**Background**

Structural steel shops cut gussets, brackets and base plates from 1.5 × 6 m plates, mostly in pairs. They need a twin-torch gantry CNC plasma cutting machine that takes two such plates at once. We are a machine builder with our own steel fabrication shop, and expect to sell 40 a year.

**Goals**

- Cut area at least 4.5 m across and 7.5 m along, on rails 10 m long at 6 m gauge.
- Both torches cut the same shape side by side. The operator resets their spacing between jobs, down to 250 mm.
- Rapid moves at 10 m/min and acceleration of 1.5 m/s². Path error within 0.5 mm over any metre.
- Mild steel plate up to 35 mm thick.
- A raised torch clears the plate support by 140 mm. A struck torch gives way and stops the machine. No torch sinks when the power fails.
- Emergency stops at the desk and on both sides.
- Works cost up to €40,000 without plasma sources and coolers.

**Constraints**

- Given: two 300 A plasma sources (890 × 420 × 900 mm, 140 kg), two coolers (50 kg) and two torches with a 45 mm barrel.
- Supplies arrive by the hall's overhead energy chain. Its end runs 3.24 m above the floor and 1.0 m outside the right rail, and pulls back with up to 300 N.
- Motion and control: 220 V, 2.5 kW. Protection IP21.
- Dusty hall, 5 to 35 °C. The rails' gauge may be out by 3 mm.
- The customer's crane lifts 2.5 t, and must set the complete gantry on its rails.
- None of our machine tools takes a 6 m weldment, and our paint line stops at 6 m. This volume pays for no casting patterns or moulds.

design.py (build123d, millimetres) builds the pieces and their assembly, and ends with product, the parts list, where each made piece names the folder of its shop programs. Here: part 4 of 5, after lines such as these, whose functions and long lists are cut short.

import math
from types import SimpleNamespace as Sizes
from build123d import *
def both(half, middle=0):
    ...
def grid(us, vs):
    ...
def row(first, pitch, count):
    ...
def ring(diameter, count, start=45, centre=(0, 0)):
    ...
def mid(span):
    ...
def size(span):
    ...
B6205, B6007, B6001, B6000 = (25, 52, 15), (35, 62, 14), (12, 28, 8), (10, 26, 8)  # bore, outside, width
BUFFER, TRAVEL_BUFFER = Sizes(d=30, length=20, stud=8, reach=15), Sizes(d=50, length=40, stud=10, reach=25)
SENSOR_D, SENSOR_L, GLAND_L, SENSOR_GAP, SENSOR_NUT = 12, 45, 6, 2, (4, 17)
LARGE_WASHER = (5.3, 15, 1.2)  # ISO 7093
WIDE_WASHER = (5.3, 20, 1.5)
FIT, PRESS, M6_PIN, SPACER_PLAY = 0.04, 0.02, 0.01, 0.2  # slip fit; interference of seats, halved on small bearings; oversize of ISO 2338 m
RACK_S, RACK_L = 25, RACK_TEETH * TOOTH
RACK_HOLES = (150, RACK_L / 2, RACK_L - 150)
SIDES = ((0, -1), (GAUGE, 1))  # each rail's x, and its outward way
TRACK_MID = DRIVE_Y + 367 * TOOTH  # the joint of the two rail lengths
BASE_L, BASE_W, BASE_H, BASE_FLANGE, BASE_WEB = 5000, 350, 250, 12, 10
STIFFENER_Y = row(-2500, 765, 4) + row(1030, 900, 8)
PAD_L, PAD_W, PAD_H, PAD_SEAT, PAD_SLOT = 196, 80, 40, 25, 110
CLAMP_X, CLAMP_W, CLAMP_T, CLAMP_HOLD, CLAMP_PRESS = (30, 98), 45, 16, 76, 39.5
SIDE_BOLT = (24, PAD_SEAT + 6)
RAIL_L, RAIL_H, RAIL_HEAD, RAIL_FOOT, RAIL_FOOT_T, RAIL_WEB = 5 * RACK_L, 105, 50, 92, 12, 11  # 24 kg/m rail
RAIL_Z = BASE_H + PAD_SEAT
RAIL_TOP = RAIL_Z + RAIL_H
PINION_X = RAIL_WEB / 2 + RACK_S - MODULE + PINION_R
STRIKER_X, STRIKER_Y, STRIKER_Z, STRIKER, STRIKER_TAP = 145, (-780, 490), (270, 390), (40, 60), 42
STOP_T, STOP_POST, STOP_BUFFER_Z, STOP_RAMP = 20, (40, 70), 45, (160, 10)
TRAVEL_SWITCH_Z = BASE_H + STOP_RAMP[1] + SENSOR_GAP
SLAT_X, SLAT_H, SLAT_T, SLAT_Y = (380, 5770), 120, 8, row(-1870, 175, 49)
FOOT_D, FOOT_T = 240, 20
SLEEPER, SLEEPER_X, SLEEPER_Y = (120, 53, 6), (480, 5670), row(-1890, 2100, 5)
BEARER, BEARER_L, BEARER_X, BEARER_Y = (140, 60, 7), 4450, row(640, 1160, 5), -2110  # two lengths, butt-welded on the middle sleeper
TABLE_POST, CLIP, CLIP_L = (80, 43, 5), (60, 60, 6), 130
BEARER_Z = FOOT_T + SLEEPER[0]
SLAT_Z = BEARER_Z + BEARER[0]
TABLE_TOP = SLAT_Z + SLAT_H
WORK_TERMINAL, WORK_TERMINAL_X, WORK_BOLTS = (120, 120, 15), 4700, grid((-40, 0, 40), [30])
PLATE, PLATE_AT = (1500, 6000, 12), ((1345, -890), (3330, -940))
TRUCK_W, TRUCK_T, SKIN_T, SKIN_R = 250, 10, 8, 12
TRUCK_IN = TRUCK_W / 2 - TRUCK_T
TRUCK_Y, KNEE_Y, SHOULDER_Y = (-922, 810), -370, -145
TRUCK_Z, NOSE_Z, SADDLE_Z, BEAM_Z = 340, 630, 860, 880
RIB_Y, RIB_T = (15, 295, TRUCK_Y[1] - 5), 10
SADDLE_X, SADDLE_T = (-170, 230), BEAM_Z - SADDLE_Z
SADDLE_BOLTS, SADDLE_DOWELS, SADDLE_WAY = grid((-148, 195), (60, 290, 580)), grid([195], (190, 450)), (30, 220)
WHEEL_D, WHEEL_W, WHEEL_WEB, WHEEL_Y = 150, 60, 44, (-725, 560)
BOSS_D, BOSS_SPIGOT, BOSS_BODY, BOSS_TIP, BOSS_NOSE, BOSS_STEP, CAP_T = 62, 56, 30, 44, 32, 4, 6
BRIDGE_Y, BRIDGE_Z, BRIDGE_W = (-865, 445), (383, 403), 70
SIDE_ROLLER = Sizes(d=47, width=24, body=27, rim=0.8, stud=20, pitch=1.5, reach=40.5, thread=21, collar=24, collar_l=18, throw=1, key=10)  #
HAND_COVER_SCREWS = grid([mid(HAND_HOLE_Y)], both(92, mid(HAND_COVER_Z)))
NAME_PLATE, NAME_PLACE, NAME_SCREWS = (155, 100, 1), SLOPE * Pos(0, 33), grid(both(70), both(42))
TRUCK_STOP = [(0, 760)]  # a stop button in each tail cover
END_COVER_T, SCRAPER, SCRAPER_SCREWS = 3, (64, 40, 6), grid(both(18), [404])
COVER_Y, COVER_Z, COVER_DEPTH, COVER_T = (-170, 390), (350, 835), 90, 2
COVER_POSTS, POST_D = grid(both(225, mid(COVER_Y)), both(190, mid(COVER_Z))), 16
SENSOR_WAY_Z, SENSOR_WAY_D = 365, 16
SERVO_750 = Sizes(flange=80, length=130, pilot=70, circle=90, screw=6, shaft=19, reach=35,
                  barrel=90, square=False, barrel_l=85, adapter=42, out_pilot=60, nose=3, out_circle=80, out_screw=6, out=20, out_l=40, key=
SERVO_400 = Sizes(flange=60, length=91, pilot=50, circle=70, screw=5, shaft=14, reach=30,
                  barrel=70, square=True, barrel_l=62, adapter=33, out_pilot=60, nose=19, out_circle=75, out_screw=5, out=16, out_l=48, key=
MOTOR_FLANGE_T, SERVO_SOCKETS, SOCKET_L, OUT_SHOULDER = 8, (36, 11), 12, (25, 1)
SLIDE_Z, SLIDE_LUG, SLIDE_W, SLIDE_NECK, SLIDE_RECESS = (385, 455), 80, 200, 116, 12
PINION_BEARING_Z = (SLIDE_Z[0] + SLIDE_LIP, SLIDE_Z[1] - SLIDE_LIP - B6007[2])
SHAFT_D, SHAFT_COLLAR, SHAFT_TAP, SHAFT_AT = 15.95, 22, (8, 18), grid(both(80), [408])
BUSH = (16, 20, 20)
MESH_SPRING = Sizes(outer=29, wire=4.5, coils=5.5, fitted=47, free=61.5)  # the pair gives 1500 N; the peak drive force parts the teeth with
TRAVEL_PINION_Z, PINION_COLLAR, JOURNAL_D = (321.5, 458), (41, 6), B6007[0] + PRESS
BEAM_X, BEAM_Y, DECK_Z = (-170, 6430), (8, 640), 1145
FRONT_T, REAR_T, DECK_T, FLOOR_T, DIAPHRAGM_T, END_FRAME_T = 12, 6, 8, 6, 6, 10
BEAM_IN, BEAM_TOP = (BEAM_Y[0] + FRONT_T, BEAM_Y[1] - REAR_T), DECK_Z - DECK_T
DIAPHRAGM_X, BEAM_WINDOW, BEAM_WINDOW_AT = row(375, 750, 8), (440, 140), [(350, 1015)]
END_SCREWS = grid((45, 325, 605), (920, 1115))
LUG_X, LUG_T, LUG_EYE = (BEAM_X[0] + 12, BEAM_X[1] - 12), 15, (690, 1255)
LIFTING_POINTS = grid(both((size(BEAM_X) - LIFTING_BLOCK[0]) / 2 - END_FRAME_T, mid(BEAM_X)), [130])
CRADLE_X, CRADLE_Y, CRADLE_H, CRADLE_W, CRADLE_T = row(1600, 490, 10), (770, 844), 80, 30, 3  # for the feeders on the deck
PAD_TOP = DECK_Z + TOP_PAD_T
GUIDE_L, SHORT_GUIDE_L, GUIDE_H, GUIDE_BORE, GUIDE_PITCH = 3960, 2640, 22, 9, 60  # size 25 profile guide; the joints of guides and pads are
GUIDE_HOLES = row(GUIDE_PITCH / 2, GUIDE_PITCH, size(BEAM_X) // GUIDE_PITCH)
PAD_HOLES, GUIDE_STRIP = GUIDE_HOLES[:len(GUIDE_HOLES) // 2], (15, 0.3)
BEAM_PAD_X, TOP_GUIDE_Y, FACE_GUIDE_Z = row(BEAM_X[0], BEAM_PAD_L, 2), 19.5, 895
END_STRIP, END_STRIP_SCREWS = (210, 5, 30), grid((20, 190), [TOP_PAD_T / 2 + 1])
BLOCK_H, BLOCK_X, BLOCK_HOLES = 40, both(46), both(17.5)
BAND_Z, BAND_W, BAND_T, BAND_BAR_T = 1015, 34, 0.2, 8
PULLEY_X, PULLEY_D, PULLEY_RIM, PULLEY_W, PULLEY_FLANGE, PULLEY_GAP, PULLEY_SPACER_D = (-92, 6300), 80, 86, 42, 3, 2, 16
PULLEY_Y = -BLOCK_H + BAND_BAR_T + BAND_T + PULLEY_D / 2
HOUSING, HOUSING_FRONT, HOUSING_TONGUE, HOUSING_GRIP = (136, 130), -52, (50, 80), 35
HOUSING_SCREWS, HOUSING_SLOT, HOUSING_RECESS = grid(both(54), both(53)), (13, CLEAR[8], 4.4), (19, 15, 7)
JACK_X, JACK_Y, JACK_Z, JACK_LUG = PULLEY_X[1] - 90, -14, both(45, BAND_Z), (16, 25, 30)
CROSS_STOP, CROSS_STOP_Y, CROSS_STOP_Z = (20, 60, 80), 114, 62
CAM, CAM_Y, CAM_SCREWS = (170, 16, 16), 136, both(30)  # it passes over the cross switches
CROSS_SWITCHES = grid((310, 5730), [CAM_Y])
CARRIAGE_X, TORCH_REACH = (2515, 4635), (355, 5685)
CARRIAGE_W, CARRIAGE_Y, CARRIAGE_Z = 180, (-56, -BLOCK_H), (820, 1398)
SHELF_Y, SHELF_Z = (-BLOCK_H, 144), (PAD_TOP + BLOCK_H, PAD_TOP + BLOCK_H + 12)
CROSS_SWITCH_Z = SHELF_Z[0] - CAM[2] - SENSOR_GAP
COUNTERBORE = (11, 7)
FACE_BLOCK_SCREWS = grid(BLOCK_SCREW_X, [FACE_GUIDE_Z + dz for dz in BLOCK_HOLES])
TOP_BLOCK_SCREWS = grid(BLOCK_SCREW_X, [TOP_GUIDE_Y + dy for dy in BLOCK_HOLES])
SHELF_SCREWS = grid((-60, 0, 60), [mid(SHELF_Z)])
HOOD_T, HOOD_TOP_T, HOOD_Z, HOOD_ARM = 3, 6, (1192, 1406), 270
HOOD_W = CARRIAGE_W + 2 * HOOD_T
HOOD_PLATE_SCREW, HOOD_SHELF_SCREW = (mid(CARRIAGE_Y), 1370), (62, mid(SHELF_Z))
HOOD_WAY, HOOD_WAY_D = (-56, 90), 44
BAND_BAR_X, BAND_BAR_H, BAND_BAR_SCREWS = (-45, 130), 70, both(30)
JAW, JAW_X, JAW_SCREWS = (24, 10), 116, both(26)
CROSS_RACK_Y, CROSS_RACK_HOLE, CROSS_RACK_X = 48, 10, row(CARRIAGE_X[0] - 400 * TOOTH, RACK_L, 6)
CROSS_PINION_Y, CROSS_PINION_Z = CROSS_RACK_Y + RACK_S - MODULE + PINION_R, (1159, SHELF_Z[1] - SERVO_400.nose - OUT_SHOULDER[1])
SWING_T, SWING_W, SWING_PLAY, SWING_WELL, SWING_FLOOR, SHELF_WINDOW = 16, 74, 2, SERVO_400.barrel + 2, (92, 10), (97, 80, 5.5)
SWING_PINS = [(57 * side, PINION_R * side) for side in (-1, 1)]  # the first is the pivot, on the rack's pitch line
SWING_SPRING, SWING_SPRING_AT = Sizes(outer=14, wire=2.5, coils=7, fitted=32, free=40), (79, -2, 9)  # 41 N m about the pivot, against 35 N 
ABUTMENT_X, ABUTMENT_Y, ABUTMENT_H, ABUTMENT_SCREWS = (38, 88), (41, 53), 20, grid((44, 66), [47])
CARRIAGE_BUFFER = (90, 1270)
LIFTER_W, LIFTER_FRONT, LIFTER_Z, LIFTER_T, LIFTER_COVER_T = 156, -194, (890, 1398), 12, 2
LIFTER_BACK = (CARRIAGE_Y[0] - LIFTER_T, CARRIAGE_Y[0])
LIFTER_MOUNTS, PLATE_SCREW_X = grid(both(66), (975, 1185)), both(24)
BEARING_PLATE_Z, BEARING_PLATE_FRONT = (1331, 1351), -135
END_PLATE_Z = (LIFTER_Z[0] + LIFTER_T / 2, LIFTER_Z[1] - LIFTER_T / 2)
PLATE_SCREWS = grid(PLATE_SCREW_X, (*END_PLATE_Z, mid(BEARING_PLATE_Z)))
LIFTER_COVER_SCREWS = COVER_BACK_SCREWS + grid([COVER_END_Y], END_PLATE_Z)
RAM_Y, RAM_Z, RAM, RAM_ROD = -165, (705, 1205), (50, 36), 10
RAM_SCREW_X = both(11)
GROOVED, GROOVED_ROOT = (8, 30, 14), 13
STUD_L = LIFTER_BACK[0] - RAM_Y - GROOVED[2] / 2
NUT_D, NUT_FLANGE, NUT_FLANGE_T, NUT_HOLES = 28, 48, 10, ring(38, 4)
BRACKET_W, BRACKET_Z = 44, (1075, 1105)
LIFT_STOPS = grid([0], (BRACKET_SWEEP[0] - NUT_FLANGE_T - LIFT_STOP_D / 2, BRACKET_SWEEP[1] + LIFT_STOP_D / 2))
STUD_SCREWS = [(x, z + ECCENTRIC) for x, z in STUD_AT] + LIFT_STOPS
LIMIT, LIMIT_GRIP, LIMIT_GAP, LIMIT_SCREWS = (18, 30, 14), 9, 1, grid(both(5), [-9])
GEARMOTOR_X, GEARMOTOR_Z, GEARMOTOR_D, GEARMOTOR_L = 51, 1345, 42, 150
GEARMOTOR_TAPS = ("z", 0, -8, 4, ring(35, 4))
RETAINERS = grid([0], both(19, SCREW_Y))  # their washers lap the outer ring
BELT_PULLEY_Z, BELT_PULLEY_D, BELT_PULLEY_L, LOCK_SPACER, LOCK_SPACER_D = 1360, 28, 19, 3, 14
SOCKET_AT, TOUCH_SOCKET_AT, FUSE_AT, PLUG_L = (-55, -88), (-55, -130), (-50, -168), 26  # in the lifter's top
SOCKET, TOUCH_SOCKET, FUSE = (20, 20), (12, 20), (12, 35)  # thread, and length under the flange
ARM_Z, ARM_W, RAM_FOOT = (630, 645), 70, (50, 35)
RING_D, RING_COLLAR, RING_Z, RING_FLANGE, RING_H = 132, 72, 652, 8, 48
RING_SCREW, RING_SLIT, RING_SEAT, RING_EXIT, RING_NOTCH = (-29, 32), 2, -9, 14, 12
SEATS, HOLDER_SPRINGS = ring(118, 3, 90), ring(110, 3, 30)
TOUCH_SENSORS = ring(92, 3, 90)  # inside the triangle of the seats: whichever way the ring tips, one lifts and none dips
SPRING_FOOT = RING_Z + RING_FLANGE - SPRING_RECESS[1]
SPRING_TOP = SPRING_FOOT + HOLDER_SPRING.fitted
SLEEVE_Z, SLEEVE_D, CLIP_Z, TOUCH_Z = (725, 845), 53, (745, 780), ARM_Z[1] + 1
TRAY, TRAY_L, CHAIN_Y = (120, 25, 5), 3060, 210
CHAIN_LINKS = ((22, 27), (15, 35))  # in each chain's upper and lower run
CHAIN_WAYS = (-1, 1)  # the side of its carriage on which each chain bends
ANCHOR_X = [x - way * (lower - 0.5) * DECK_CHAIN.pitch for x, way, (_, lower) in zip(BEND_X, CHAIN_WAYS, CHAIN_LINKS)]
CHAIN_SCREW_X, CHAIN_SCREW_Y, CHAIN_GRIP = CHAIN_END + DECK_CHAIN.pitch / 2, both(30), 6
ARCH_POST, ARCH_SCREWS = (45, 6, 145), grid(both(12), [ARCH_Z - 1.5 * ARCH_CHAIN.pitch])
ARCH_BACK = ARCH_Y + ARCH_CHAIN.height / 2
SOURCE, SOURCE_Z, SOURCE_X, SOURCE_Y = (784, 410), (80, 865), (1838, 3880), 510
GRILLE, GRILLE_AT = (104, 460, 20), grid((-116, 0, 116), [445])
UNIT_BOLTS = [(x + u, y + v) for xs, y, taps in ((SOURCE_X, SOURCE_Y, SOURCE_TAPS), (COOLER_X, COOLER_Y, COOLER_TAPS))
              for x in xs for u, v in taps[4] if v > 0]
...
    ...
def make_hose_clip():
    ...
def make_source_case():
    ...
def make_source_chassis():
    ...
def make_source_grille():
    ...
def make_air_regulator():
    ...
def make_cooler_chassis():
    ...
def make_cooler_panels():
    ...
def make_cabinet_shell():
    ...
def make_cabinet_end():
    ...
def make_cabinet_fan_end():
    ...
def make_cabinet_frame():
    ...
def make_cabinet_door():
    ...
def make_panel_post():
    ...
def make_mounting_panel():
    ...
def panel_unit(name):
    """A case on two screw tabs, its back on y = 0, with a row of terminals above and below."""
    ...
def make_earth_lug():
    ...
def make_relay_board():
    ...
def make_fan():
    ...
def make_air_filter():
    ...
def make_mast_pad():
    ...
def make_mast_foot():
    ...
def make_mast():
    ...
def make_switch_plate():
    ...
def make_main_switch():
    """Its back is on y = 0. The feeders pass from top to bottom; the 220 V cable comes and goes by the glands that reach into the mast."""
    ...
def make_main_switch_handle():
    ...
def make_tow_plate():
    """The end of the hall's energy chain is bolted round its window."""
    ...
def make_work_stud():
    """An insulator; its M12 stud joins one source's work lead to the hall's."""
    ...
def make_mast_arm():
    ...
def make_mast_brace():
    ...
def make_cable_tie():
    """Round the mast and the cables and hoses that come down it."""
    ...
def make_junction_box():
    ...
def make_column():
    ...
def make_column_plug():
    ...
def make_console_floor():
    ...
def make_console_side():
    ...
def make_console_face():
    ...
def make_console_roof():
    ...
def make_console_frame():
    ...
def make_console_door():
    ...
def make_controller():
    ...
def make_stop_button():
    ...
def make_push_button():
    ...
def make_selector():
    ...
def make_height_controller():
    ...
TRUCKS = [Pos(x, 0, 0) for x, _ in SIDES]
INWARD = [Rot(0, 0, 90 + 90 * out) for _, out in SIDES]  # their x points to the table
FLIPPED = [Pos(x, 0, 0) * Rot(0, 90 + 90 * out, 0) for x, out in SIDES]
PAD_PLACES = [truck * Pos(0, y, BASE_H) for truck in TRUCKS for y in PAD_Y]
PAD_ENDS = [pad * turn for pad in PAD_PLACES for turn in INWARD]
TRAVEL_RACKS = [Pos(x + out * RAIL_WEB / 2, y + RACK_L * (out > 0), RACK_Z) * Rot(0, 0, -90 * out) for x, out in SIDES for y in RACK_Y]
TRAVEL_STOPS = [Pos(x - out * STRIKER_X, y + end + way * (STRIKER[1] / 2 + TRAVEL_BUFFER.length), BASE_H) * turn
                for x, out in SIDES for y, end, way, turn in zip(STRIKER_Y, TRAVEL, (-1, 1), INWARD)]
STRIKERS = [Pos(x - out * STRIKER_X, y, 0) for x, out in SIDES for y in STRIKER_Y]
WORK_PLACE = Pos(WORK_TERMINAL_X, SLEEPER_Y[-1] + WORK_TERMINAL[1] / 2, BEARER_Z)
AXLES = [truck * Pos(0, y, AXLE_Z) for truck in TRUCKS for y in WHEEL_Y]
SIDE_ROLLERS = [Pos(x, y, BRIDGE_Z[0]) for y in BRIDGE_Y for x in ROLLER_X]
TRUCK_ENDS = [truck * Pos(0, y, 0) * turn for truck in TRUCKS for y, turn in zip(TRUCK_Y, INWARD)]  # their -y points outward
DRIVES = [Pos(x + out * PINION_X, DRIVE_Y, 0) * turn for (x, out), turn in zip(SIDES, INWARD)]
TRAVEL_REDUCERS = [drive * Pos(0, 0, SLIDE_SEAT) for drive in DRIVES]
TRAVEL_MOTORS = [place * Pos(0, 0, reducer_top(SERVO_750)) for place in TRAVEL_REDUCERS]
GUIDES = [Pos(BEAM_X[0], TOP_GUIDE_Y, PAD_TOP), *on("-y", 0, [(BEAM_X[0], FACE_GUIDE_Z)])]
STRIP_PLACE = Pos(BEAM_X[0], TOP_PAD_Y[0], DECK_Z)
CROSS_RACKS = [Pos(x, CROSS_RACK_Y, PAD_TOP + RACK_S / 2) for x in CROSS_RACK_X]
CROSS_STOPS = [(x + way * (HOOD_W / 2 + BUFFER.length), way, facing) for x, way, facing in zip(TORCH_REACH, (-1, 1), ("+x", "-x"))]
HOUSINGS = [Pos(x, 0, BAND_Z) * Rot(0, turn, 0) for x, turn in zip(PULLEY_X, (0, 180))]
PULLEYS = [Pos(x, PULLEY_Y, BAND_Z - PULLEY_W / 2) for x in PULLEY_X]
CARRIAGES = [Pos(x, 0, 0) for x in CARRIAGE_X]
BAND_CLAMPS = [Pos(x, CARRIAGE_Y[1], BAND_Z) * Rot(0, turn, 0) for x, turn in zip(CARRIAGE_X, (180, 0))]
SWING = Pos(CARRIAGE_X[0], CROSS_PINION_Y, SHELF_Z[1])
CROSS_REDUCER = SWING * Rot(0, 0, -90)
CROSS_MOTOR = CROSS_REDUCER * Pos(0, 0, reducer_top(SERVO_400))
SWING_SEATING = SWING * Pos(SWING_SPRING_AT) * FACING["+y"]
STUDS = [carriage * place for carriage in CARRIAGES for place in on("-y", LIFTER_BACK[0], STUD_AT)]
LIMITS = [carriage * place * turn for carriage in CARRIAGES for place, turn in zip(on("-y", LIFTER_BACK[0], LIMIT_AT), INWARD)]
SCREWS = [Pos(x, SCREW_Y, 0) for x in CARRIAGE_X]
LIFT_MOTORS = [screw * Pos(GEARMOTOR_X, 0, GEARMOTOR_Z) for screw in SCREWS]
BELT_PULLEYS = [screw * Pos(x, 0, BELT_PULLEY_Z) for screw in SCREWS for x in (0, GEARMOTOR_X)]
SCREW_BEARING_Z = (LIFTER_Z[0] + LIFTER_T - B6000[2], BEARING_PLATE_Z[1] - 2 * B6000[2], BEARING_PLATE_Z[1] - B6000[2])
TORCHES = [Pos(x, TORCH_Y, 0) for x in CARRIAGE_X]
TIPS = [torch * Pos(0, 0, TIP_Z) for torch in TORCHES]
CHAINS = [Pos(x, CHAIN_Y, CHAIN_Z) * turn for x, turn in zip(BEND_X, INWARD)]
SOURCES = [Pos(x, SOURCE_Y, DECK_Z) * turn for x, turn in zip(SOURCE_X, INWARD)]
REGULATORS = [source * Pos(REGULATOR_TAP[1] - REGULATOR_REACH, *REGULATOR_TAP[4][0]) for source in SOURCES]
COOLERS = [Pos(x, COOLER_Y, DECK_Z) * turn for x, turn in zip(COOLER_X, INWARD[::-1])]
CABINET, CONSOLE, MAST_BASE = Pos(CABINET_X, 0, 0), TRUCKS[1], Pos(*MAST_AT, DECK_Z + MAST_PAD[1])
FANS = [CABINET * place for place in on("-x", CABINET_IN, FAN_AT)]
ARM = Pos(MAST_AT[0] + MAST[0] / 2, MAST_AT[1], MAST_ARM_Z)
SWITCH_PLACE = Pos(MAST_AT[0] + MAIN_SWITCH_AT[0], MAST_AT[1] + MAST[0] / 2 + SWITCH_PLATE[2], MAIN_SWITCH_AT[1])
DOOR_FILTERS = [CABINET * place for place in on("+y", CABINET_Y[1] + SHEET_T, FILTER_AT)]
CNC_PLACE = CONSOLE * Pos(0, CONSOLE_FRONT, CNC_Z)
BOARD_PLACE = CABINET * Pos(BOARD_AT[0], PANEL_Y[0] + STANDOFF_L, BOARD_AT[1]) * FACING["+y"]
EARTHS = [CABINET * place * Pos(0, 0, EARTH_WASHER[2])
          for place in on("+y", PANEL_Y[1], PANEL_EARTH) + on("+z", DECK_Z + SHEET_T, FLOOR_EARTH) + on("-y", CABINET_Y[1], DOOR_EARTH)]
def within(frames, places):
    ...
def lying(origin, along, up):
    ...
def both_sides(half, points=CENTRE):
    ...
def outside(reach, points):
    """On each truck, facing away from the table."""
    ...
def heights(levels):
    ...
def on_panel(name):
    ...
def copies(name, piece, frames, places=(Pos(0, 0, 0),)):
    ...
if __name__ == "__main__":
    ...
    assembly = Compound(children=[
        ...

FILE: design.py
        *copies("Base stiffener", make_base_stiffener(),
                [truck * Pos(0, y, BASE_FLANGE) * turn for truck, turn in zip(TRUCKS, INWARD[::-1]) for y in STIFFENER_Y]),  # Base stiffener
        *copies("Rail pad", make_rail_pad(), PAD_PLACES),  # Rail pad
        *copies("Rail", make_rail(), TRUCKS, [Pos(0, y, RAIL_Z) for y in (TRACK_MID - RAIL_L, TRACK_MID)]),  # Rail
        *copies("Rail clamp", make_rail_clamp(), PAD_ENDS, heights([PAD_H])),  # Rail clamp
        *copies("Clamp screw", cap_screw(12, 35), PAD_ENDS, [Pos(CLAMP_HOLD, 0, PAD_H + CLAMP_T)]),  # Clamp screw
        *copies("Pressure screw", hex_bolt(10, 25), PAD_ENDS, [Pos(CLAMP_PRESS, 0, PAD_SEAT + RAIL_FOOT_T + 25)]),  # Pressure screw
        *copies("Side bolt", hex_bolt(10, 60), PAD_ENDS, on("+x", RAIL_FOOT / 2 + 60, [SIDE_BOLT])),  # Side bolt
        *copies("Travel rack", make_travel_rack(), TRAVEL_RACKS),  # Travel rack
        *copies("Travel rack screw", cap_screw(8, 20), TRAVEL_RACKS, on("-y", -RAIL_WEB, grid(RACK_HOLES, [0]))),  # Travel rack screw
        *copies("Travel stop", make_travel_stop(), TRAVEL_STOPS),  # Travel stop
        *copies("Travel buffer", rubber_buffer(TRAVEL_BUFFER), TRAVEL_STOPS, on("+y", 0, [(0, STOP_BUFFER_Z)])),  # Travel buffer
        *copies("Table foot", make_table_foot(), on("+z", 0, grid(BEARER_X, [y + SLEEPER[1] / 2 for y in SLEEPER_Y]))),  # Table foot
        *copies("Table sleeper", make_table_sleeper(), [Pos(SLEEPER_X[0], y, FOOT_T + SLEEPER[0] / 2) * FACING["+y"] for y in SLEEPER_Y]),  # Table sleeper
        *copies("Table post", make_table_post(),
                [lying((x + way * TABLE_POST[0] / 2, y, 0), WAY["z"], WAY["y"]) for x, way in zip(SLEEPER_X, (-1, 1)) for y in SLEEPER_Y]),  # Table post
        *copies("Table bearer", make_table_bearer(),
                [lying((x, y, BEARER_Z + BEARER[0] / 2), WAY["y"], -WAY["x"]) for y in row(BEARER_Y, BEARER_L, 2) for x in BEARER_X]),  # Table bearer
        *copies("Slat", make_slat(), [Pos(SLAT_X[0], y, SLAT_Z) for y in SLAT_Y]),  # Slat
        *copies("Slat clip", make_slat_clip(), [Pos(x - BEARER[1] / 2, SLAT_Y[0] - SLAT_T / 2, SLAT_Z) * Rot(0, 0, 180) for x in BEARER_X]),  # Slat clip
        *copies("Work terminal", make_work_terminal(), [WORK_PLACE]),  # Work terminal
        *copies("Terminal washer", sleeve(13, 24, 2.5), [WORK_PLACE], on("+z", WORK_TERMINAL[2], WORK_BOLTS)),  # Terminal washer
        *copies("Terminal bolt", hex_bolt(12, 20), [WORK_PLACE], on("+z", WORK_TERMINAL[2] + 2.5, WORK_BOLTS)),  # Terminal bolt
        *copies("Work plate", flat_bar(*[(0, side) for side in PLATE]), on("+z", TABLE_TOP, PLATE_AT)),  # Work plate

        *copies("Inner side", make_inner_side(), [Pos(x - out * (TRUCK_IN + TRUCK_T / 2), 0, 0) for x, out in SIDES]),  # Inner side
        *copies("Outer side", make_outer_side(), [Pos(x + out * (TRUCK_IN + TRUCK_T / 2), 0, 0) for x, out in SIDES]),  # Outer side
        *copies("Left skin", make_left_skin(), TRUCKS[:1]),  # Left skin
        *copies("Right skin", make_right_skin(), TRUCKS[1:]),  # Right skin
        *copies("Nose frame", make_nose_frame(), TRUCKS, [Pos(0, TRUCK_Y[0] + RIB_T / 2, 0)]),  # Nose frame
        *copies("Truck rib", make_truck_rib(), TRUCKS, [Pos(0, y, 0) for y in RIB_Y]),  # Truck rib
        *copies("Saddle", make_saddle(), heights([BEAM_Z - SADDLE_T / 2]), FLIPPED),  # Saddle
        *copies("Axle boss", make_axle_boss(), AXLES, both_sides(-TRUCK_W / 2)[::-1]),  # Axle boss
        *copies("Roller bridge", make_roller_bridge(), on("+z", BRIDGE_Z[0], grid([0], BRIDGE_Y))),  # Roller bridge
        *copies("Striker", make_striker(), STRIKERS),  # Striker
        *copies("Travel switch", make_proximity_switch(), STRIKERS, heights([TRAVEL_SWITCH_Z])),  # Travel switch
        *copies("Travel switch nut", nut(SENSOR_D, *SENSOR_NUT), STRIKERS, on("-z", STRIKER_Z[0])),  # Travel switch nut
        *copies("Cover post", make_cover_post(), outside(TRUCK_W / 2, COVER_POSTS)),  # Cover post
        *copies("Wheel", make_wheel(), AXLES, on("+x", -WHEEL_W / 2)),  # Wheel
        *copies("Wheel bearing inner", inner_ring(B6205), AXLES, both_sides(WHEEL_W / 2 - B6205[2])),  # Wheel bearing inner
        *copies("Wheel bearing outer", outer_ring(B6205), AXLES, both_sides(WHEEL_W / 2 - B6205[2])),  # Wheel bearing outer
        *copies("Wheel spacer", make_wheel_spacer(), AXLES, on("+x", B6205[2] - WHEEL_W / 2)),  # Wheel spacer
        *copies("Axle", make_axle(), AXLES, on("+x", -TRUCK_W / 2)),  # Axle
        *copies("Axle cap", make_axle_cap(), AXLES, both_sides(TRUCK_W / 2)),  # Axle cap
        *copies("Axle screw", sunk_screw(6, 16), AXLES, both_sides(TRUCK_W / 2 + CAP_T)),  # Axle screw
        *copies("Side roller inner", make_side_roller_stud(), SIDE_ROLLERS),  # Side roller inner
        *copies("Side roller outer", make_side_roller(), SIDE_ROLLERS, on("-z", -SIDE_ROLLER.rim)),  # Side roller outer
        *copies("Roller washer", sleeve(21, 37, 3), SIDE_ROLLERS, heights([size(BRIDGE_Z)])),  # Roller washer
        *copies("Roller nut", nut(SIDE_ROLLER.stud, 10), SIDE_ROLLERS, heights([size(BRIDGE_Z) + 3])),  # Roller nut
        *copies("Drive slide", make_drive_slide(), DRIVES),  # Drive slide
        *copies("Slide bush", sleeve(*BUSH, 0.5), DRIVES, on("+x", 0, SHAFT_AT) + on("-x", SLIDE_LUG, SHAFT_AT)),  # Slide bush
        *copies("Guide shaft", make_guide_shaft(), DRIVES, on("-x", PINION_X + TRUCK_IN, SHAFT_AT)),  # Guide shaft
        *copies("Guide shaft screw", cap_screw(8, 25), DRIVES, on("+x", PINION_X + TRUCK_W / 2, SHAFT_AT)),  # Guide shaft screw
        *copies("Mesh spring", make_mesh_spring(), DRIVES, on("-x", 0, SHAFT_AT)),  # Mesh spring
        *copies("Spring washer", sleeve(17, 30, 3), DRIVES, on("-x", -MESH_SPRING.fitted, SHAFT_AT)),  # Spring washer
        *copies("Spring adjuster", make_spring_adjuster(), DRIVES, on("-x", -MESH_SPRING.fitted - 3, SHAFT_AT)),  # Spring adjuster
        *copies("Adjuster nut", nut(24, 12), DRIVES, on("-x", PINION_X - TRUCK_W / 2, SHAFT_AT)),  # Adjuster nut
        *copies("Travel reducer", reducer_housing(SERVO_750), TRAVEL_REDUCERS),  # Travel reducer
        *copies("Travel reducer output", reducer_output(SERVO_750), TRAVEL_REDUCERS),  # Travel reducer output
        *copies("Travel reducer input", reducer_input(SERVO_750), TRAVEL_REDUCERS),  # Travel reducer input
        *copies("Travel reducer screw", cap_screw(6, 80), DRIVES, on("-z", SLIDE_Z[0] + SLIDE_RECESS, ring(SERVO_750.out_circle, 4))),  # Travel reducer screw
        *copies("Travel motor", servo_case(SERVO_750), TRAVEL_MOTORS),  # Travel motor
        *copies("Travel rotor", servo_rotor(SERVO_750), TRAVEL_MOTORS),  # Travel rotor
        *copies("Travel motor screw", cap_screw(6, 20), TRAVEL_MOTORS, on("+z", MOTOR_FLANGE_T, ring(SERVO_750.circle, 4))),  # Travel motor screw
        *copies("Travel pinion", make_travel_pinion(), DRIVES, heights(TRAVEL_PINION_Z[:1])),  # Travel pinion
        *copies("Pinion bearing inner", inner_ring(B6007), DRIVES, heights(PINION_BEARING_Z)),  # Pinion bearing inner
        *copies("Pinion bearing outer", outer_ring(B6007), DRIVES, heights(PINION_BEARING_Z)),  # Pinion bearing outer
        *copies("Pinion spacer", make_pinion_spacer(), DRIVES, heights([PINION_BEARING_Z[0] + B6007[2]])),  # Pinion spacer
        *copies("Bearing spacer", make_bearing_spacer(), DRIVES, heights([PINION_BEARING_Z[0] + B6007[2]])),  # Bearing spacer
        *copies("Pinion circlip", make_circlip(), DRIVES, heights([PINION_BEARING_Z[1] + B6007[2]])),  # Pinion circlip
        *copies("Bearing cap", make_bearing_cap(), DRIVES, heights(SLIDE_Z[1:])),  # Bearing cap
        *copies("Nose cover", make_nose_cover(), TRUCK_ENDS[::2], [Pos(0, -END_COVER_T / 2, 0)]),  # Nose cover
        *copies("Tail cover", make_tail_cover(), TRUCK_ENDS[1::2], [Pos(0, -END_COVER_T / 2, 0)]),  # Tail cover
        *copies("End cover screw", button_screw(5, 12),
                [end * place for end, top in zip(TRUCK_ENDS, 2 * (NOSE_Z, SADDLE_Z)) for place in on("-y", -END_COVER_T, end_screws(top))]),  # End cover screw
        *copies("Scraper", make_scraper(), TRUCK_ENDS, [Pos(0, -END_COVER_T - SCRAPER[2] / 2, RAIL_TOP)]),  # Scraper
        *copies("Scraper screw", button_screw(6, 16), TRUCK_ENDS, on("-y", -END_COVER_T - SCRAPER[2], SCRAPER_SCREWS)),  # Scraper screw
        *copies("Drive cover", make_drive_cover(), outside(TRUCK_W / 2 + COVER_DEPTH, [(mid(COVER_Y), mid(COVER_Z))])),  # Drive cover
        *copies("Drive cover screw", button_screw(6, 12), outside(TRUCK_W / 2 + COVER_DEPTH, COVER_POSTS)),  # Drive cover screw
        *copies("Hand cover", make_hand_cover(), [Pos(x + out * (TRUCK_W + COVER_T) / 2, 0, 0) for x, out in SIDES]),  # Hand cover
        *copies("Hand cover screw", button_screw(5, 10), outside(TRUCK_W / 2 + COVER_T, HAND_COVER_SCREWS)),  # Hand cover screw
        *copies("Truck stop button", make_stop_button(), TRUCK_ENDS[1::2], on("-y", -END_COVER_T, TRUCK_STOP)),  # Truck stop button
        *copies("Stop button nut", nut(BUTTON_D, 6), TRUCK_ENDS[1::2], on("+y", 0, TRUCK_STOP)),  # Stop button nut
        *copies("Name plate", make_name_plate(), [NAME_PLACE]),  # Name plate
        *copies("Name plate screw", button_screw(3, 6), [NAME_PLACE], on("+z", NAME_PLATE[2], NAME_SCREWS)),  # Name plate screw

        *copies("Beam front", make_beam_front(), heights([0])),  # Beam front
        *copies("Beam rear", make_beam_rear(), heights([0])),  # Beam rear
        *copies("Beam floor", make_beam_floor(), heights([0])),  # Beam floor
        *copies("Left beam foot", make_left_beam_foot(), heights([BEAM_Z + SADDLE_T / 2]), FLIPPED[:1]),  # Left beam foot
        *copies("Right beam foot", make_right_beam_foot(), heights([BEAM_Z + SADDLE_T / 2]), FLIPPED[1:]),  # Right beam foot
        *copies("Diaphragm", make_diaphragm(), [Pos(x, 0, 0) for x in DIAPHRAGM_X]),  # Diaphragm
        *copies("End frame", make_end_frame(), [Pos(x - way * END_FRAME_T / 2, 0, 0) for x, way in zip(BEAM_X, (-1, 1))]),  # End frame
        *copies("Deck", make_deck(), heights([0])),  # Deck
        *copies("Lifting lug", make_lifting_lug(), [Pos(x, 0, 0) for x in LUG_X]),  # Lifting lug
        *copies("Lifting block", make_lifting_block(), on("+z", BEAM_TOP, LIFTING_POINTS)),  # Lifting block
        *copies("Cable cradle", make_cable_cradle(), on("+z", DECK_Z, grid(CRADLE_X, [0]))),  # Cable cradle
        *copies("Left top pad", make_left_top_pad(), [Pos(BEAM_PAD_X[0], 0, DECK_Z)]),  # Left top pad
        *copies("Right top pad", make_right_top_pad(), [Pos(BEAM_PAD_X[1], 0, DECK_Z)]),  # Right top pad
        *copies("Face pad", make_face_pad(), [Pos(x, 0, FACE_GUIDE_Z) for x in BEAM_PAD_X]),  # Face pad
        *copies("Chain tray", make_chain_tray(), on("-z", DECK_Z + TRAY[1], [(mid(ANCHOR_X), CHAIN_Y)]), INWARD),  # Chain tray
        *copies("Mast pad", make_mast_pad(), [Pos(*MAST_AT, DECK_Z)]),  # Mast pad
        *copies("Cross stop", make_cross_stop(), [Pos(x + way * CROSS_STOP[0] / 2, CROSS_STOP_Y, DECK_Z) for x, way, _ in CROSS_STOPS]),  # Cross stop
        *copies("Cross buffer", rubber_buffer(BUFFER), [Pos(x, CROSS_STOP_Y, DECK_Z + CROSS_STOP_Z) * FACING[to] for x, _, to in CROSS_STOPS]),  # Cross buffer
        *copies("Cross switch", make_proximity_switch(), on("-z", CROSS_SWITCH_Z, CROSS_SWITCHES)),  # Cross switch
        *copies("Cross switch nut", nut(SENSOR_D, *SENSOR_NUT), on("+z", DECK_Z, CROSS_SWITCHES)),  # Cross switch nut
        *copies("Jack lug", make_jack_lug(), [Pos(JACK_X, BEAM_Y[0], z) for z in JACK_Z]),  # Jack lug
        *copies("Jack screw", hex_bolt(8, 35), on("-x", PULLEY_X[1] - HOUSING[0] / 2 - 35, grid([BEAM_Y[0] + JACK_Y], JACK_Z))),  # Jack screw
        *copies("Saddle dowel", sleeve(0, 12 + M6_PIN, 36, 1.2), heights([BEAM_Z]), within(FLIPPED, on("+z", -18, SADDLE_DOWELS))),  # Saddle dowel
        *copies("Saddle bolt", cap_screw(16, 40), on("-z", SADDLE_Z, [(x - out * u, y) for x, out in SIDES for u, y in SADDLE_BOLTS])),  # Saddle bolt
        *copies("Beam cover", make_beam_cover(), [Pos(x + way * SHEET_T / 2, 0, 0) for x, way in zip(BEAM_X, (-1, 1))]),  # Beam cover
        *copies("Beam cover screw", button_screw(6, 12), on("-x", BEAM_X[0] - SHEET_T, END_SCREWS) + on("+x", BEAM_X[1] + SHEET_T, END_SCREWS)),  # Beam cover screw
        *copies("Deck grommet", grommet(WAY_D, DECK_T), [Pos(*DECK_WAY, DECK_Z), CABINET * Pos(*CABINET_WAY, DECK_Z + SHEET_T)]),  # Deck grommet
        *copies("Switch grommet", grommet(SENSOR_WAY_D, TRUCK_T), outside(-TRUCK_IN, grid(STRIKER_Y, [SENSOR_WAY_Z]))),  # Switch grommet
        *copies("Mast grommet", grommet(MAST_WAY, DECK_T), [Pos(*MAST_AT, DECK_Z)]),  # Mast grommet
        *copies("Guide", guide(GUIDE_L), [line * Pos(x, 0, 0) for line, x in zip(GUIDES, (0, SHORT_GUIDE_L))]),  # Guide
        *copies("Short guide", guide(SHORT_GUIDE_L), [line * Pos(x, 0, 0) for line, x in zip(GUIDES, (GUIDE_L, 0))]),  # Short guide
        *copies("Guide screw", cap_screw(6, 20), GUIDES, on("+z", GUIDE_H - GUIDE_BORE, grid(GUIDE_HOLES, [0]))),  # Guide screw
        *copies("Guide strip", flat_bar((0, size(BEAM_X)), both(GUIDE_STRIP[0] / 2), (0, GUIDE_STRIP[1])), GUIDES, heights([GUIDE_H])),  # Guide strip
        *copies("End strip", make_end_strip(), [STRIP_PLACE]),  # End strip
        *copies("End strip screw", button_screw(5, 12), [STRIP_PLACE], on("-y", -END_STRIP[1], END_STRIP_SCREWS)),  # End strip screw
        *copies("Guide block", make_guide_block(),
                CARRIAGES, on("+z", PAD_TOP, grid(BLOCK_X, [TOP_GUIDE_Y])) + on("-y", 0, grid(BLOCK_X, [FACE_GUIDE_Z]))),  # Guide block
        *copies("Cross rack", make_cross_rack(), CROSS_RACKS),  # Cross rack
        *copies("Cross rack screw", cap_screw(6, 35), CROSS_RACKS, on("+z", RACK_S / 2, grid(RACK_HOLES, [CROSS_RACK_HOLE]))),  # Cross rack screw
        *copies("Pulley housing", make_pulley_housing(), HOUSINGS),  # Pulley housing
        *copies("Housing screw", cap_screw(8, 45), HOUSINGS, on("-y", BEAM_Y[0] - HOUSING_GRIP, HOUSING_SCREWS)),  # Housing screw
        *copies("Band pulley", make_band_pulley(), PULLEYS),  # Band pulley
        *copies("Pulley bearing inner", inner_ring(B6001), PULLEYS, heights([0, PULLEY_W - B6001[2]])),  # Pulley bearing inner
        *copies("Pulley bearing outer", outer_ring(B6001), PULLEYS, heights([0, PULLEY_W - B6001[2]])),  # Pulley bearing outer
        *copies("Pulley sleeve", make_pulley_sleeve(), PULLEYS, heights([B6001[2]])),  # Pulley sleeve

        *copies("Pulley spacer", make_pulley_spacer(), PULLEYS, heights([-PULLEY_GAP, PULLEY_W])),  # Pulley spacer
        *copies("Pulley pin", sleeve(0, B6001[0] + M6_PIN, HOUSING_TONGUE[1], 1.2), PULLEYS, heights([(PULLEY_W - HOUSING_TONGUE[1]) / 2])),  # Pulley pin
        *copies("Band", endless(size(PULLEY_X), PULLEY_D, BAND_T, BAND_W), [Pos(mid(PULLEY_X), PULLEY_Y, BAND_Z)]),  # Band

        *copies("Carriage plate", make_carriage_plate(), CARRIAGES),  # Carriage plate
        *copies("Carriage shelf", make_carriage_shelf(), CARRIAGES),  # Carriage shelf
        *copies("Face block screw", cap_screw(6, 16), CARRIAGES, on("-y", CARRIAGE_Y[0] + COUNTERBORE[1], FACE_BLOCK_SCREWS)),  # Face block screw
        *copies("Top block screw", cap_screw(6, 12), CARRIAGES, on("+z", SHELF_Z[1] - COUNTERBORE[1], TOP_BLOCK_SCREWS)),  # Top block screw
        *copies("Shelf screw", cap_screw(6, 20), CARRIAGES, on("-y", CARRIAGE_Y[0] + COUNTERBORE[1], SHELF_SCREWS)),  # Shelf screw
        *copies("Switch cam", make_switch_cam(), CARRIAGES, [Pos(0, CAM_Y, SHELF_Z[0])]),  # Switch cam
        *copies("Switch cam screw", cap_screw(5, 20), CARRIAGES, on("+z", SHELF_Z[1], grid(CAM_SCREWS, [CAM_Y]))),  # Switch cam screw
        *copies("Band bar", make_band_bar(), BAND_CLAMPS),  # Band bar
        *copies("Band bar screw", cap_screw(6, 16), CARRIAGES, on("-y", CARRIAGE_Y[0] + COUNTERBORE[1], grid(BAND_BAR_SCREWS, [BAND_Z]))),  # Band bar screw
        *copies("Band jaw", make_band_jaw(), BAND_CLAMPS, [Pos(JAW_X, BAND_BAR_T + BAND_T, 0)]),  # Band jaw
        *copies("Jaw screw", cap_screw(6, 16), BAND_CLAMPS, on("-y", 0, grid([JAW_X], JAW_SCREWS))),  # Jaw screw
        *copies("Hood top", make_hood_top(), CARRIAGES),  # Hood top
        *copies("Hood side", make_hood_side(), CARRIAGES, [Pos(x, 0, 0) for x in both((CARRIAGE_W + HOOD_T) / 2)]),  # Hood side
        *copies("Hood back", make_hood_back(), CARRIAGES, [Pos(0, SHELF_Y[1] + 1, 0)]),  # Hood back
        *copies("Arch post", make_arch_post(), CARRIAGES, [Pos(0, ARCH_BACK, HOOD_Z[1])]),  # Arch post
        *copies("Hood grommet", grommet(HOOD_WAY_D, HOOD_TOP_T), CARRIAGES, on("+z", HOOD_Z[1], [HOOD_WAY])),  # Hood grommet
        *copies("Hood screw", button_screw(5, 12), CARRIAGES, both_sides(HOOD_W / 2, [HOOD_PLATE_SCREW, HOOD_SHELF_SCREW])),  # Hood screw
        *copies("Carriage buffer", rubber_buffer(BUFFER), CARRIAGES[1:], on("-x", -HOOD_W / 2, [CARRIAGE_BUFFER])),  # Carriage buffer
        *copies("Buffer nut", nylon_nut(8, 6.8), CARRIAGES[1:], on("+x", -CARRIAGE_W / 2, [CARRIAGE_BUFFER])),  # Buffer nut
        *copies("Swing plate", make_swing_plate(), [SWING]),  # Swing plate
        *copies("Swing pin", make_shoulder_screw(), [SWING], on("+z", 0, SWING_PINS)),  # Swing pin
        *copies("Spring abutment", make_spring_abutment(), [SWING]),  # Spring abutment
        *copies("Abutment screw", cap_screw(5, 30), [SWING], on("+z", ABUTMENT_H, ABUTMENT_SCREWS)),  # Abutment screw
        *copies("Swing spring", make_swing_spring(), [SWING_SEATING]),  # Swing spring
        *copies("Swing nut", nut(8, 6.8), [SWING_SEATING], heights([SWING_SPRING.fitted])),  # Swing nut
        *copies("Swing stud", set_screw(8, 45), [SWING_SEATING], heights([ABUTMENT_Y[1] - SWING_SPRING_AT[1]])),  # Swing stud
        *copies("Cross reducer", reducer_housing(SERVO_400), [CROSS_REDUCER]),  # Cross reducer
        *copies("Cross reducer output", reducer_output(SERVO_400), [CROSS_REDUCER]),  # Cross reducer output
        *copies("Cross reducer input", reducer_input(SERVO_400), [CROSS_REDUCER]),  # Cross reducer input
        *copies("Cross reducer screw", cap_screw(5, 20), [CROSS_REDUCER], on("-z", -SWING_FLOOR[1], ring(SERVO_400.out_circle, 4))),  # Cross reducer screw
        *copies("Cross motor", servo_case(SERVO_400), [CROSS_MOTOR]),  # Cross motor
        *copies("Cross rotor", servo_rotor(SERVO_400), [CROSS_MOTOR]),  # Cross rotor
        *copies("Cross motor screw", cap_screw(5, 20), [CROSS_MOTOR], on("+z", MOTOR_FLANGE_T, ring(SERVO_400.circle, 4))),  # Cross motor screw
        *copies("Cross pinion", make_cross_pinion(), [CROSS_REDUCER], heights([CROSS_PINION_Z[0] - SHELF_Z[1]])),  # Cross pinion
        *copies("Cross pinion washer", sleeve(*WIDE_WASHER), [CROSS_REDUCER], on("-z", CROSS_PINION_Z[0] - SHELF_Z[1])),  # Cross pinion washer
        *copies("Cross pinion screw", cap_screw(5, 12), [CROSS_REDUCER], on("-z", CROSS_PINION_Z[0] - SHELF_Z[1] - WIDE_WASHER[2])),  # Cross pinion screw

        *copies("Lifter back", make_lifter_back(), CARRIAGES),  # Lifter back
        *copies("Lifter screw", cap_screw(6, 25), CARRIAGES, on("-y", LIFTER_BACK[0], LIFTER_MOUNTS)),  # Lifter screw
        *copies("Lifter bottom", make_lifter_bottom(), CARRIAGES, heights(END_PLATE_Z[:1])),  # Lifter bottom
        *copies("Lifter top", make_lifter_top(), CARRIAGES, heights(END_PLATE_Z[1:])),  # Lifter top
        *copies("Bearing plate", make_bearing_plate(), CARRIAGES),  # Bearing plate
        *copies("Lifter plate screw", sunk_screw(5, 20), CARRIAGES, on("+y", LIFTER_BACK[1], PLATE_SCREWS)),  # Lifter plate screw
        *copies("Roller stud", make_roller_stud(), STUDS),  # Roller stud
        *copies("Stud screw", sunk_screw(8, 25), CARRIAGES, on("+y", LIFTER_BACK[1], STUD_SCREWS)),  # Stud screw
        *copies("Grooved roller inner", inner_ring(GROOVED), STUDS, heights([STUD_L])),  # Grooved roller inner
        *copies("Grooved roller", make_grooved_roller(), STUDS, heights([STUD_L])),  # Grooved roller
        *copies("Grooved roller screw", cap_screw(8, 25), STUDS, heights([STUD_L + GROOVED[2]])),  # Grooved roller screw
        *copies("Slide bar", make_slide_bar(), CARRIAGES, [Pos(0, RAM_Y, 0)]),  # Slide bar
        *copies("Nut bracket", make_nut_bracket(), SCREWS, heights(BRACKET_Z[:1])),  # Nut bracket
        *copies("Nut bracket screw", cap_screw(6, 40),
                CARRIAGES, on("-y", RAM_Y - RAM[1] / 2 + COUNTERBORE[1], grid(RAM_SCREW_X, [mid(BRACKET_Z)]))),  # Nut bracket screw
        *copies("Ball screw", make_ball_screw(), SCREWS),  # Ball screw
        *copies("Ball nut", make_ball_nut(), SCREWS, heights(BRACKET_Z[:1])),  # Ball nut
        *copies("Ball nut screw", cap_screw(5, 20), SCREWS, on("-z", BRACKET_Z[0] - NUT_FLANGE_T, NUT_HOLES)),  # Ball nut screw
        *copies("Screw bearing inner", inner_ring(B6000), SCREWS, heights(SCREW_BEARING_Z)),  # Screw bearing inner
        *copies("Screw bearing outer", outer_ring(B6000), SCREWS, heights(SCREW_BEARING_Z)),  # Screw bearing outer
        *copies("Retaining washer", sleeve(*LARGE_WASHER), CARRIAGES, on("+z", BEARING_PLATE_Z[1], RETAINERS)),  # Retaining washer
        *copies("Retaining screw", button_screw(5, 10), CARRIAGES, on("+z", BEARING_PLATE_Z[1] + LARGE_WASHER[2], RETAINERS)),  # Retaining screw
        *copies("Lock spacer", make_lock_spacer(), SCREWS, heights(BEARING_PLATE_Z[1:])),  # Lock spacer
        *copies("Lock nut", nut(10, 5), SCREWS, heights([BEARING_PLATE_Z[1] + LOCK_SPACER])),  # Lock nut
        *copies("Lift motor", make_lift_motor(), LIFT_MOTORS),  # Lift motor
        *copies("Lift motor shaft", make_lift_motor_shaft(), LIFT_MOTORS),  # Lift motor shaft
        *copies("Lift motor screw", cap_screw(4, 12), LIFT_MOTORS, on("+z", BEARING_PLATE_Z[1] - GEARMOTOR_Z, GEARMOTOR_TAPS[4])),  # Lift motor screw
        *copies("Belt pulley", make_belt_pulley(), BELT_PULLEYS),  # Belt pulley
        *copies("Belt pulley screw", set_screw(4, 6), BELT_PULLEYS, on("-y", -9.5, [(0, 3.5)])),  # Belt pulley screw
        *copies("Lift belt", endless(GEARMOTOR_X, BELT_PULLEY_D, 1.2, 9), SCREWS, [Pos(GEARMOTOR_X / 2, 0, BELT_PULLEY_Z + 13)]),  # Lift belt
        *copies("Lift stop", make_lift_stop(), CARRIAGES, on("-y", LIFTER_BACK[0], LIFT_STOPS)),  # Lift stop
        *copies("Limit switch", make_limit_switch(), LIMITS),  # Limit switch
        *copies("Limit switch screw", cap_screw(3, 16), LIMITS, on("+z", LIMIT_GRIP, LIMIT_SCREWS)),  # Limit switch screw
        *copies("Lifter socket", panel_fitting(*SOCKET), CARRIAGES, on("+z", LIFTER_Z[1], [SOCKET_AT])),  # Lifter socket
        *copies("Touch socket", panel_fitting(*TOUCH_SOCKET), CARRIAGES, on("+z", LIFTER_Z[1], [TOUCH_SOCKET_AT])),  # Touch socket
        *copies("Lifter fuse", panel_fitting(*FUSE), CARRIAGES, on("+z", LIFTER_Z[1], [FUSE_AT])),  # Lifter fuse
        *copies("Lifter cover", make_lifter_cover(), CARRIAGES),  # Lifter cover
        *copies("Lifter cover screw", button_screw(4, 10), CARRIAGES, both_sides(LIFTER_W / 2 + LIFTER_COVER_T, LIFTER_COVER_SCREWS)),  # Lifter cover screw

        *copies("Holder foot", make_holder_foot(), CARRIAGES, [Pos(0, RAM_Y, ARM_Z[1])]),  # Holder foot
        *copies("Holder arm", make_holder_arm(), TORCHES, heights(ARM_Z[:1])),  # Holder arm
        *copies("Holder screw", cap_screw(6, 90), CARRIAGES, on("-z", ARM_Z[0], grid(RAM_SCREW_X, [RAM_Y]))),  # Holder screw
        *copies("Pointed seat", make_pointed_seat(), TORCHES, on("+z", ARM_Z[1], SEATS)),  # Pointed seat
        *copies("Clamp ring", make_clamp_ring(), TORCHES, heights([RING_Z])),  # Clamp ring
        *copies("Clamp ring screw", cap_screw(6, 25), TORCHES, on("-y", RING_SEAT, [(RING_SCREW[0], RING_Z + RING_SCREW[1])])),  # Clamp ring screw
        *copies("Holder spring", make_holder_spring(), TORCHES, on("+z", SPRING_FOOT, HOLDER_SPRINGS)),  # Holder spring
        *copies("Holder washer", sleeve(*WIDE_WASHER), TORCHES, on("+z", SPRING_TOP, HOLDER_SPRINGS)),  # Holder washer
        *copies("Holder spring screw", cap_screw(5, 75), TORCHES, on("+z", SPRING_TOP + WIDE_WASHER[2], HOLDER_SPRINGS)),  # Holder spring screw
        *copies("Holder nut", nut(5, 4.7), TORCHES, on("-z", ARM_Z[0], HOLDER_SPRINGS)),  # Holder nut
        *copies("Touch switch", make_proximity_switch(), TORCHES, on("+z", TOUCH_Z, TOUCH_SENSORS)),  # Touch switch
        *copies("Touch switch nut", nut(SENSOR_D, *SENSOR_NUT), TORCHES, on("+z", RING_Z + RING_FLANGE, TOUCH_SENSORS)),  # Touch switch nut
        *copies("Torch body", make_torch_body(), TIPS),  # Torch body
        *copies("Electrode", make_electrode(), TIPS),  # Electrode
        *copies("Swirl ring", make_swirl_ring(), TIPS),  # Swirl ring
        *copies("Nozzle", make_nozzle(), TIPS),  # Nozzle
        *copies("Retaining cap", make_retaining_cap(), TIPS),  # Retaining cap
        *copies("Shield", make_shield(), TIPS),  # Shield

        *copies("Left chain lower run", chain_lower_run(CHAIN_LINKS[0][1]), CHAINS[:1]),  # Left chain lower run
        *copies("Left chain upper run", chain_upper_run(CHAIN_LINKS[0][0]), CHAINS[:1]),  # Left chain upper run
        *copies("Right chain lower run", chain_lower_run(CHAIN_LINKS[1][1]), CHAINS[1:]),  # Right chain lower run
        *copies("Right chain upper run", chain_upper_run(CHAIN_LINKS[1][0]), CHAINS[1:]),  # Right chain upper run
        *copies("Chain anchor screw", button_screw(5, 12),
                on("+z", DECK_Z + TRAY[1] + CHAIN_GRIP, grid(ANCHOR_X, [CHAIN_Y + y for y in CHAIN_SCREW_Y]))),  # Chain anchor screw
        *copies("Chain end screw", button_screw(5, 12),
                [Pos(x + way * CHAIN_SCREW_X, CHAIN_Y + y, HOOD_Z[1] + CHAIN_GRIP) for x, way in zip(CARRIAGE_X, CHAIN_WAYS) for y in CHAIN_SCREW_Y]),  # Chain end screw
        *copies("Arch chain root", make_arch_chain_root(), CARRIAGES),  # Arch chain root
        *copies("Arch chain", make_arch_chain(), CARRIAGES),  # Arch chain
        *copies("Arch chain screw", button_screw(5, 12), CARRIAGES, on("-y", ARCH_BACK - CHAIN_GRIP, ARCH_SCREWS)),  # Arch chain screw
        *copies("Hose clip", make_hose_clip(), TORCHES, heights(CLIP_Z)),  # Hose clip

        *copies("Source case", make_source_case(), SOURCES),  # Source case
        *copies("Source chassis", make_source_chassis(), SOURCES),  # Source chassis
        *copies("Source grille", make_source_grille(), SOURCES, [Pos(SOURCE[0] / 2, y, z) for y, z in GRILLE_AT]),  # Source grille
        *copies("Air regulator", make_air_regulator(), REGULATORS),  # Air regulator
        *copies("Cooler chassis", make_cooler_chassis(), COOLERS),  # Cooler chassis
        *copies("Cooler panels", make_cooler_panels(), COOLERS),  # Cooler panels
        *copies("Unit bolt", hex_bolt(10, 25), on("-z", BEAM_TOP, UNIT_BOLTS)),  # Unit bolt
        *copies("Cabinet shell", make_cabinet_shell(), [CABINET]),  # Cabinet shell
        *copies("Cabinet end", make_cabinet_end(), [CABINET * Pos(-CABINET_IN - SHEET_T / 2, 0, 0)]),  # Cabinet end
        *copies("Cabinet fan end", make_cabinet_fan_end(), [CABINET * Pos(CABINET_IN + SHEET_T / 2, 0, 0)]),  # Cabinet fan end
        *copies("Cabinet frame", make_cabinet_frame(), [CABINET * Pos(0, CABINET_Y[1], 0)]),  # Cabinet frame
        *copies("Cabinet door", make_cabinet_door(), [CABINET * Pos(0, CABINET_Y[1], 0)]),  # Cabinet door
        *copies("Cabinet door screw", button_screw(5, 8), [CABINET], on("+y", CABINET_Y[1] + SHEET_T, DOOR_SCREWS)),  # Cabinet door screw
        *copies("Cabinet bolt", hex_bolt(8, 12), [CABINET], on("+z", DECK_Z + SHEET_T, CABINET_BOLTS)),  # Cabinet bolt
        *copies("Panel post", make_panel_post(), [CABINET], on("-y", PANEL_Y[0], PANEL_POSTS)),  # Panel post
        *copies("Mounting panel", make_mounting_panel(), [CABINET]),  # Mounting panel
        *copies("Panel screw", button_screw(6, 16), [CABINET], on("+y", PANEL_Y[1], PANEL_POSTS)),  # Panel screw
        *copies("Servo drive", panel_unit("Servo drive"), on_panel("Servo drive")),  # Servo drive
        *copies("Power supply", panel_unit("Power supply"), on_panel("Power supply")),  # Power supply
        *copies("Mains filter", panel_unit("Mains filter"), on_panel("Mains filter")),  # Mains filter
        *copies("Breaker", panel_unit("Breaker"), on_panel("Breaker")),  # Breaker
        *copies("Contactor", panel_unit("Contactor"), on_panel("Contactor")),  # Contactor
        *copies("Safety relay", panel_unit("Safety relay"), on_panel("Safety relay")),  # Safety relay
        *copies("Terminal strip", panel_unit("Terminal strip"), on_panel("Terminal strip")),  # Terminal strip
        *copies("Unit screw", button_screw(4, 8), [CABINET], on("+y", PANEL_Y[1] + TAB_T, PANEL_SCREWS)),  # Unit screw
        *copies("Earth lock washer", sleeve(*EARTH_WASHER), EARTHS, heights([-EARTH_WASHER[2]])),  # Earth lock washer
        *copies("Earth lug", make_earth_lug(), EARTHS),  # Earth lug
        *copies("Earth screw", button_screw(5, 10), within(EARTHS[:2], on("+z", EARTH_LUG_T)) + within(EARTHS[2:], on("-z", -EARTH_WASHER[2] - SHEET_T))),  # Earth screw
        *copies("Earth nut", nut(5, 4.7), EARTHS[2:], heights([EARTH_LUG_T])),  # Earth nut
        *copies("Standoff", sleeve(3, STANDOFF_D, STANDOFF_L), [CABINET], on("+y", PANEL_Y[0], STANDOFFS)),  # Standoff
        *copies("Relay board", make_relay_board(), [BOARD_PLACE]),  # Relay board
        *copies("Board screw", button_screw(3, 8), [BOARD_PLACE], on("+z", BOARD[2], BOARD_HOLES)),  # Board screw
        *copies("Fan", make_fan(), FANS),  # Fan
        *copies("Air filter", make_air_filter(), within(FANS, [Pos(0, 0, -SHEET_T) * FACING["-z"] * Rot(0, 0, 90)]) + DOOR_FILTERS),  # Air filter
        *copies("Fan screw", button_screw(4, 25), FANS, on("-z", -SHEET_T - FILTER[2], FAN_HOLES)),  # Fan screw
        *copies("Filter screw", button_screw(4, 25), DOOR_FILTERS, on("+z", FILTER[2], FAN_HOLES)),  # Filter screw
        *copies("Filter nut", nut(4, 3.2), DOOR_FILTERS, on("-z", -SHEET_T, FAN_HOLES)),  # Filter nut
        *copies("Mast foot", make_mast_foot(), [MAST_BASE]),  # Mast foot
        *copies("Mast", make_mast(), [MAST_BASE * Pos(0, 0, MAST_FOOT[1]) * FACING["-x"]]),  # Mast
        *copies("Mast arm", make_mast_arm(), [ARM]),  # Mast arm
        *copies("Mast brace", make_mast_brace(), [ARM * Pos(0, 0, -MAST_ARM[0] / 2 - BRACE_RISE) * Rot(0, BRACE_ANGLE - 90, 0)]),  # Mast brace
        *copies("Cable tie", make_cable_tie(), [Pos(*MAST_AT, z) for z in TIE_Z]),  # Cable tie
        *copies("Mast bolt", hex_bolt(10, 25), [MAST_BASE], on("+z", MAST_FOOT[1], MAST_BOLTS)),  # Mast bolt
        *copies("Junction box", make_junction_box(), [ARM * Pos(JUNCTION_X, 0, MAST_ARM[0] / 2)]),  # Junction box
        *copies("Junction screw", button_screw(6, 10), [ARM], on("+z", MAST_ARM[0] / 2 + TAB_T, [(JUNCTION_X + x, 0) for x in JUNCTION_SCREWS])),  # Junction screw
        *copies("Tow plate", make_tow_plate(), [ARM * Pos(0, -MAST_ARM[0] / 2, 0)]),  # Tow plate
        *copies("Work stud", make_work_stud(), [ARM], on("-y", -MAST_ARM[0] / 2, WORK_STUDS)),  # Work stud
        *copies("Switch plate", make_switch_plate(), [SWITCH_PLACE]),  # Switch plate
        *copies("Main switch", make_main_switch(), [SWITCH_PLACE]),  # Main switch
        *copies("Main switch handle", make_main_switch_handle(), [SWITCH_PLACE], on("+x", MAIN_SWITCH[0] / 2, [(MAIN_SWITCH[2] / 2, 0)])),  # Main switch handle
        *copies("Main switch screw", button_screw(6, 10), [SWITCH_PLACE], on("+y", TAB_T, SWITCH_SCREWS)),  # Main switch screw

        *copies("Column", make_column(), [CONSOLE * Pos(0, COLUMN_Y, COLUMN_Z[0])]),  # Column
        *copies("Column plug", make_column_plug(), [CONSOLE * Pos(0, COLUMN_Y, 0)], heights([COLUMN_Z[0], COLUMN_Z[1] - PLUG_T])),  # Column plug
        *copies("Column bolt", cap_screw(8, 20),
                [CONSOLE * Pos(0, COLUMN_Y, 0)], on("-z", NOSE_Z - SKIN_T, COLUMN_BOLTS) + on("+z", CONSOLE_Z[0], COLUMN_BOLTS)),  # Column bolt
        *copies("Console floor", make_console_floor(), [CONSOLE]),  # Console floor
        *copies("Console side", make_console_side(), [CONSOLE * Pos(x, 0, 0) for x in both(CONSOLE_IN + SHEET_T / 2)]),  # Console side
        *copies("Console face", make_console_face(), [CONSOLE]),  # Console face
        *copies("Console roof", make_console_roof(), [CONSOLE], heights(CONSOLE_Z[1:])),  # Console roof
        *copies("Console frame", make_console_frame(), [CONSOLE * Pos(0, CONSOLE_BACK, 0)]),  # Console frame
        *copies("Console door", make_console_door(), [CONSOLE * Pos(0, CONSOLE_BACK, 0)]),  # Console door
        *copies("Console door screw", button_screw(5, 8), [CONSOLE], on("+y", CONSOLE_BACK + SHEET_T, CONSOLE_SCREWS)),  # Console door screw
        *copies("Controller", make_controller(), [CNC_PLACE]),  # Controller
        *copies("Screen", flat_bar(both(SCREEN[0] / 2), (1, 4), both(SCREEN[1] / 2)), [CNC_PLACE * Pos(0, -CNC[2], SCREEN_Z)]),  # Screen
        *copies("Stop button", make_stop_button(), [CNC_PLACE], on("-y", -CNC[2], [STOP_BUTTON])),  # Stop button
        *copies("Controller screw", button_screw(4, 8), [CNC_PLACE], on("+y", SHEET_T, CNC_TAPS[4])),  # Controller screw
        *copies("Push button", make_push_button(), [CONSOLE * DESK], on("+z", 0, BUTTONS)),  # Push button
        *copies("Selector", make_selector(), [CONSOLE * DESK], on("+z", 0, SELECTORS)),  # Selector
        *copies("Button nut", nut(BUTTON_D, 6), [CONSOLE * DESK], on("-z", -SHEET_T, BUTTONS + SELECTORS)),  # Button nut
        *copies("Height controller", make_height_controller(), [CONSOLE * Pos(0, THC_Y, CONSOLE_Z[1] + ROOF_T)]),  # Height controller
        *copies("Height controller screw", button_screw(5, 10), [CONSOLE], on("-z", CONSOLE_Z[1], THC_SCREWS)),  # Height controller screw
    ])

    STEEL, SHEET, C45, TURNED, ALUMINIUM = "mild steel S235", "steel DC01", "steel C45", "free-cutting steel 11SMnPb30", "aluminium 6061-T6"
    RED, BLACK, GREY, WHITE, PRIMER = "#e2384a paint", "#17181c paint", "#b9b6ac paint", "#e4e2e4 paint", "#54463c paint"
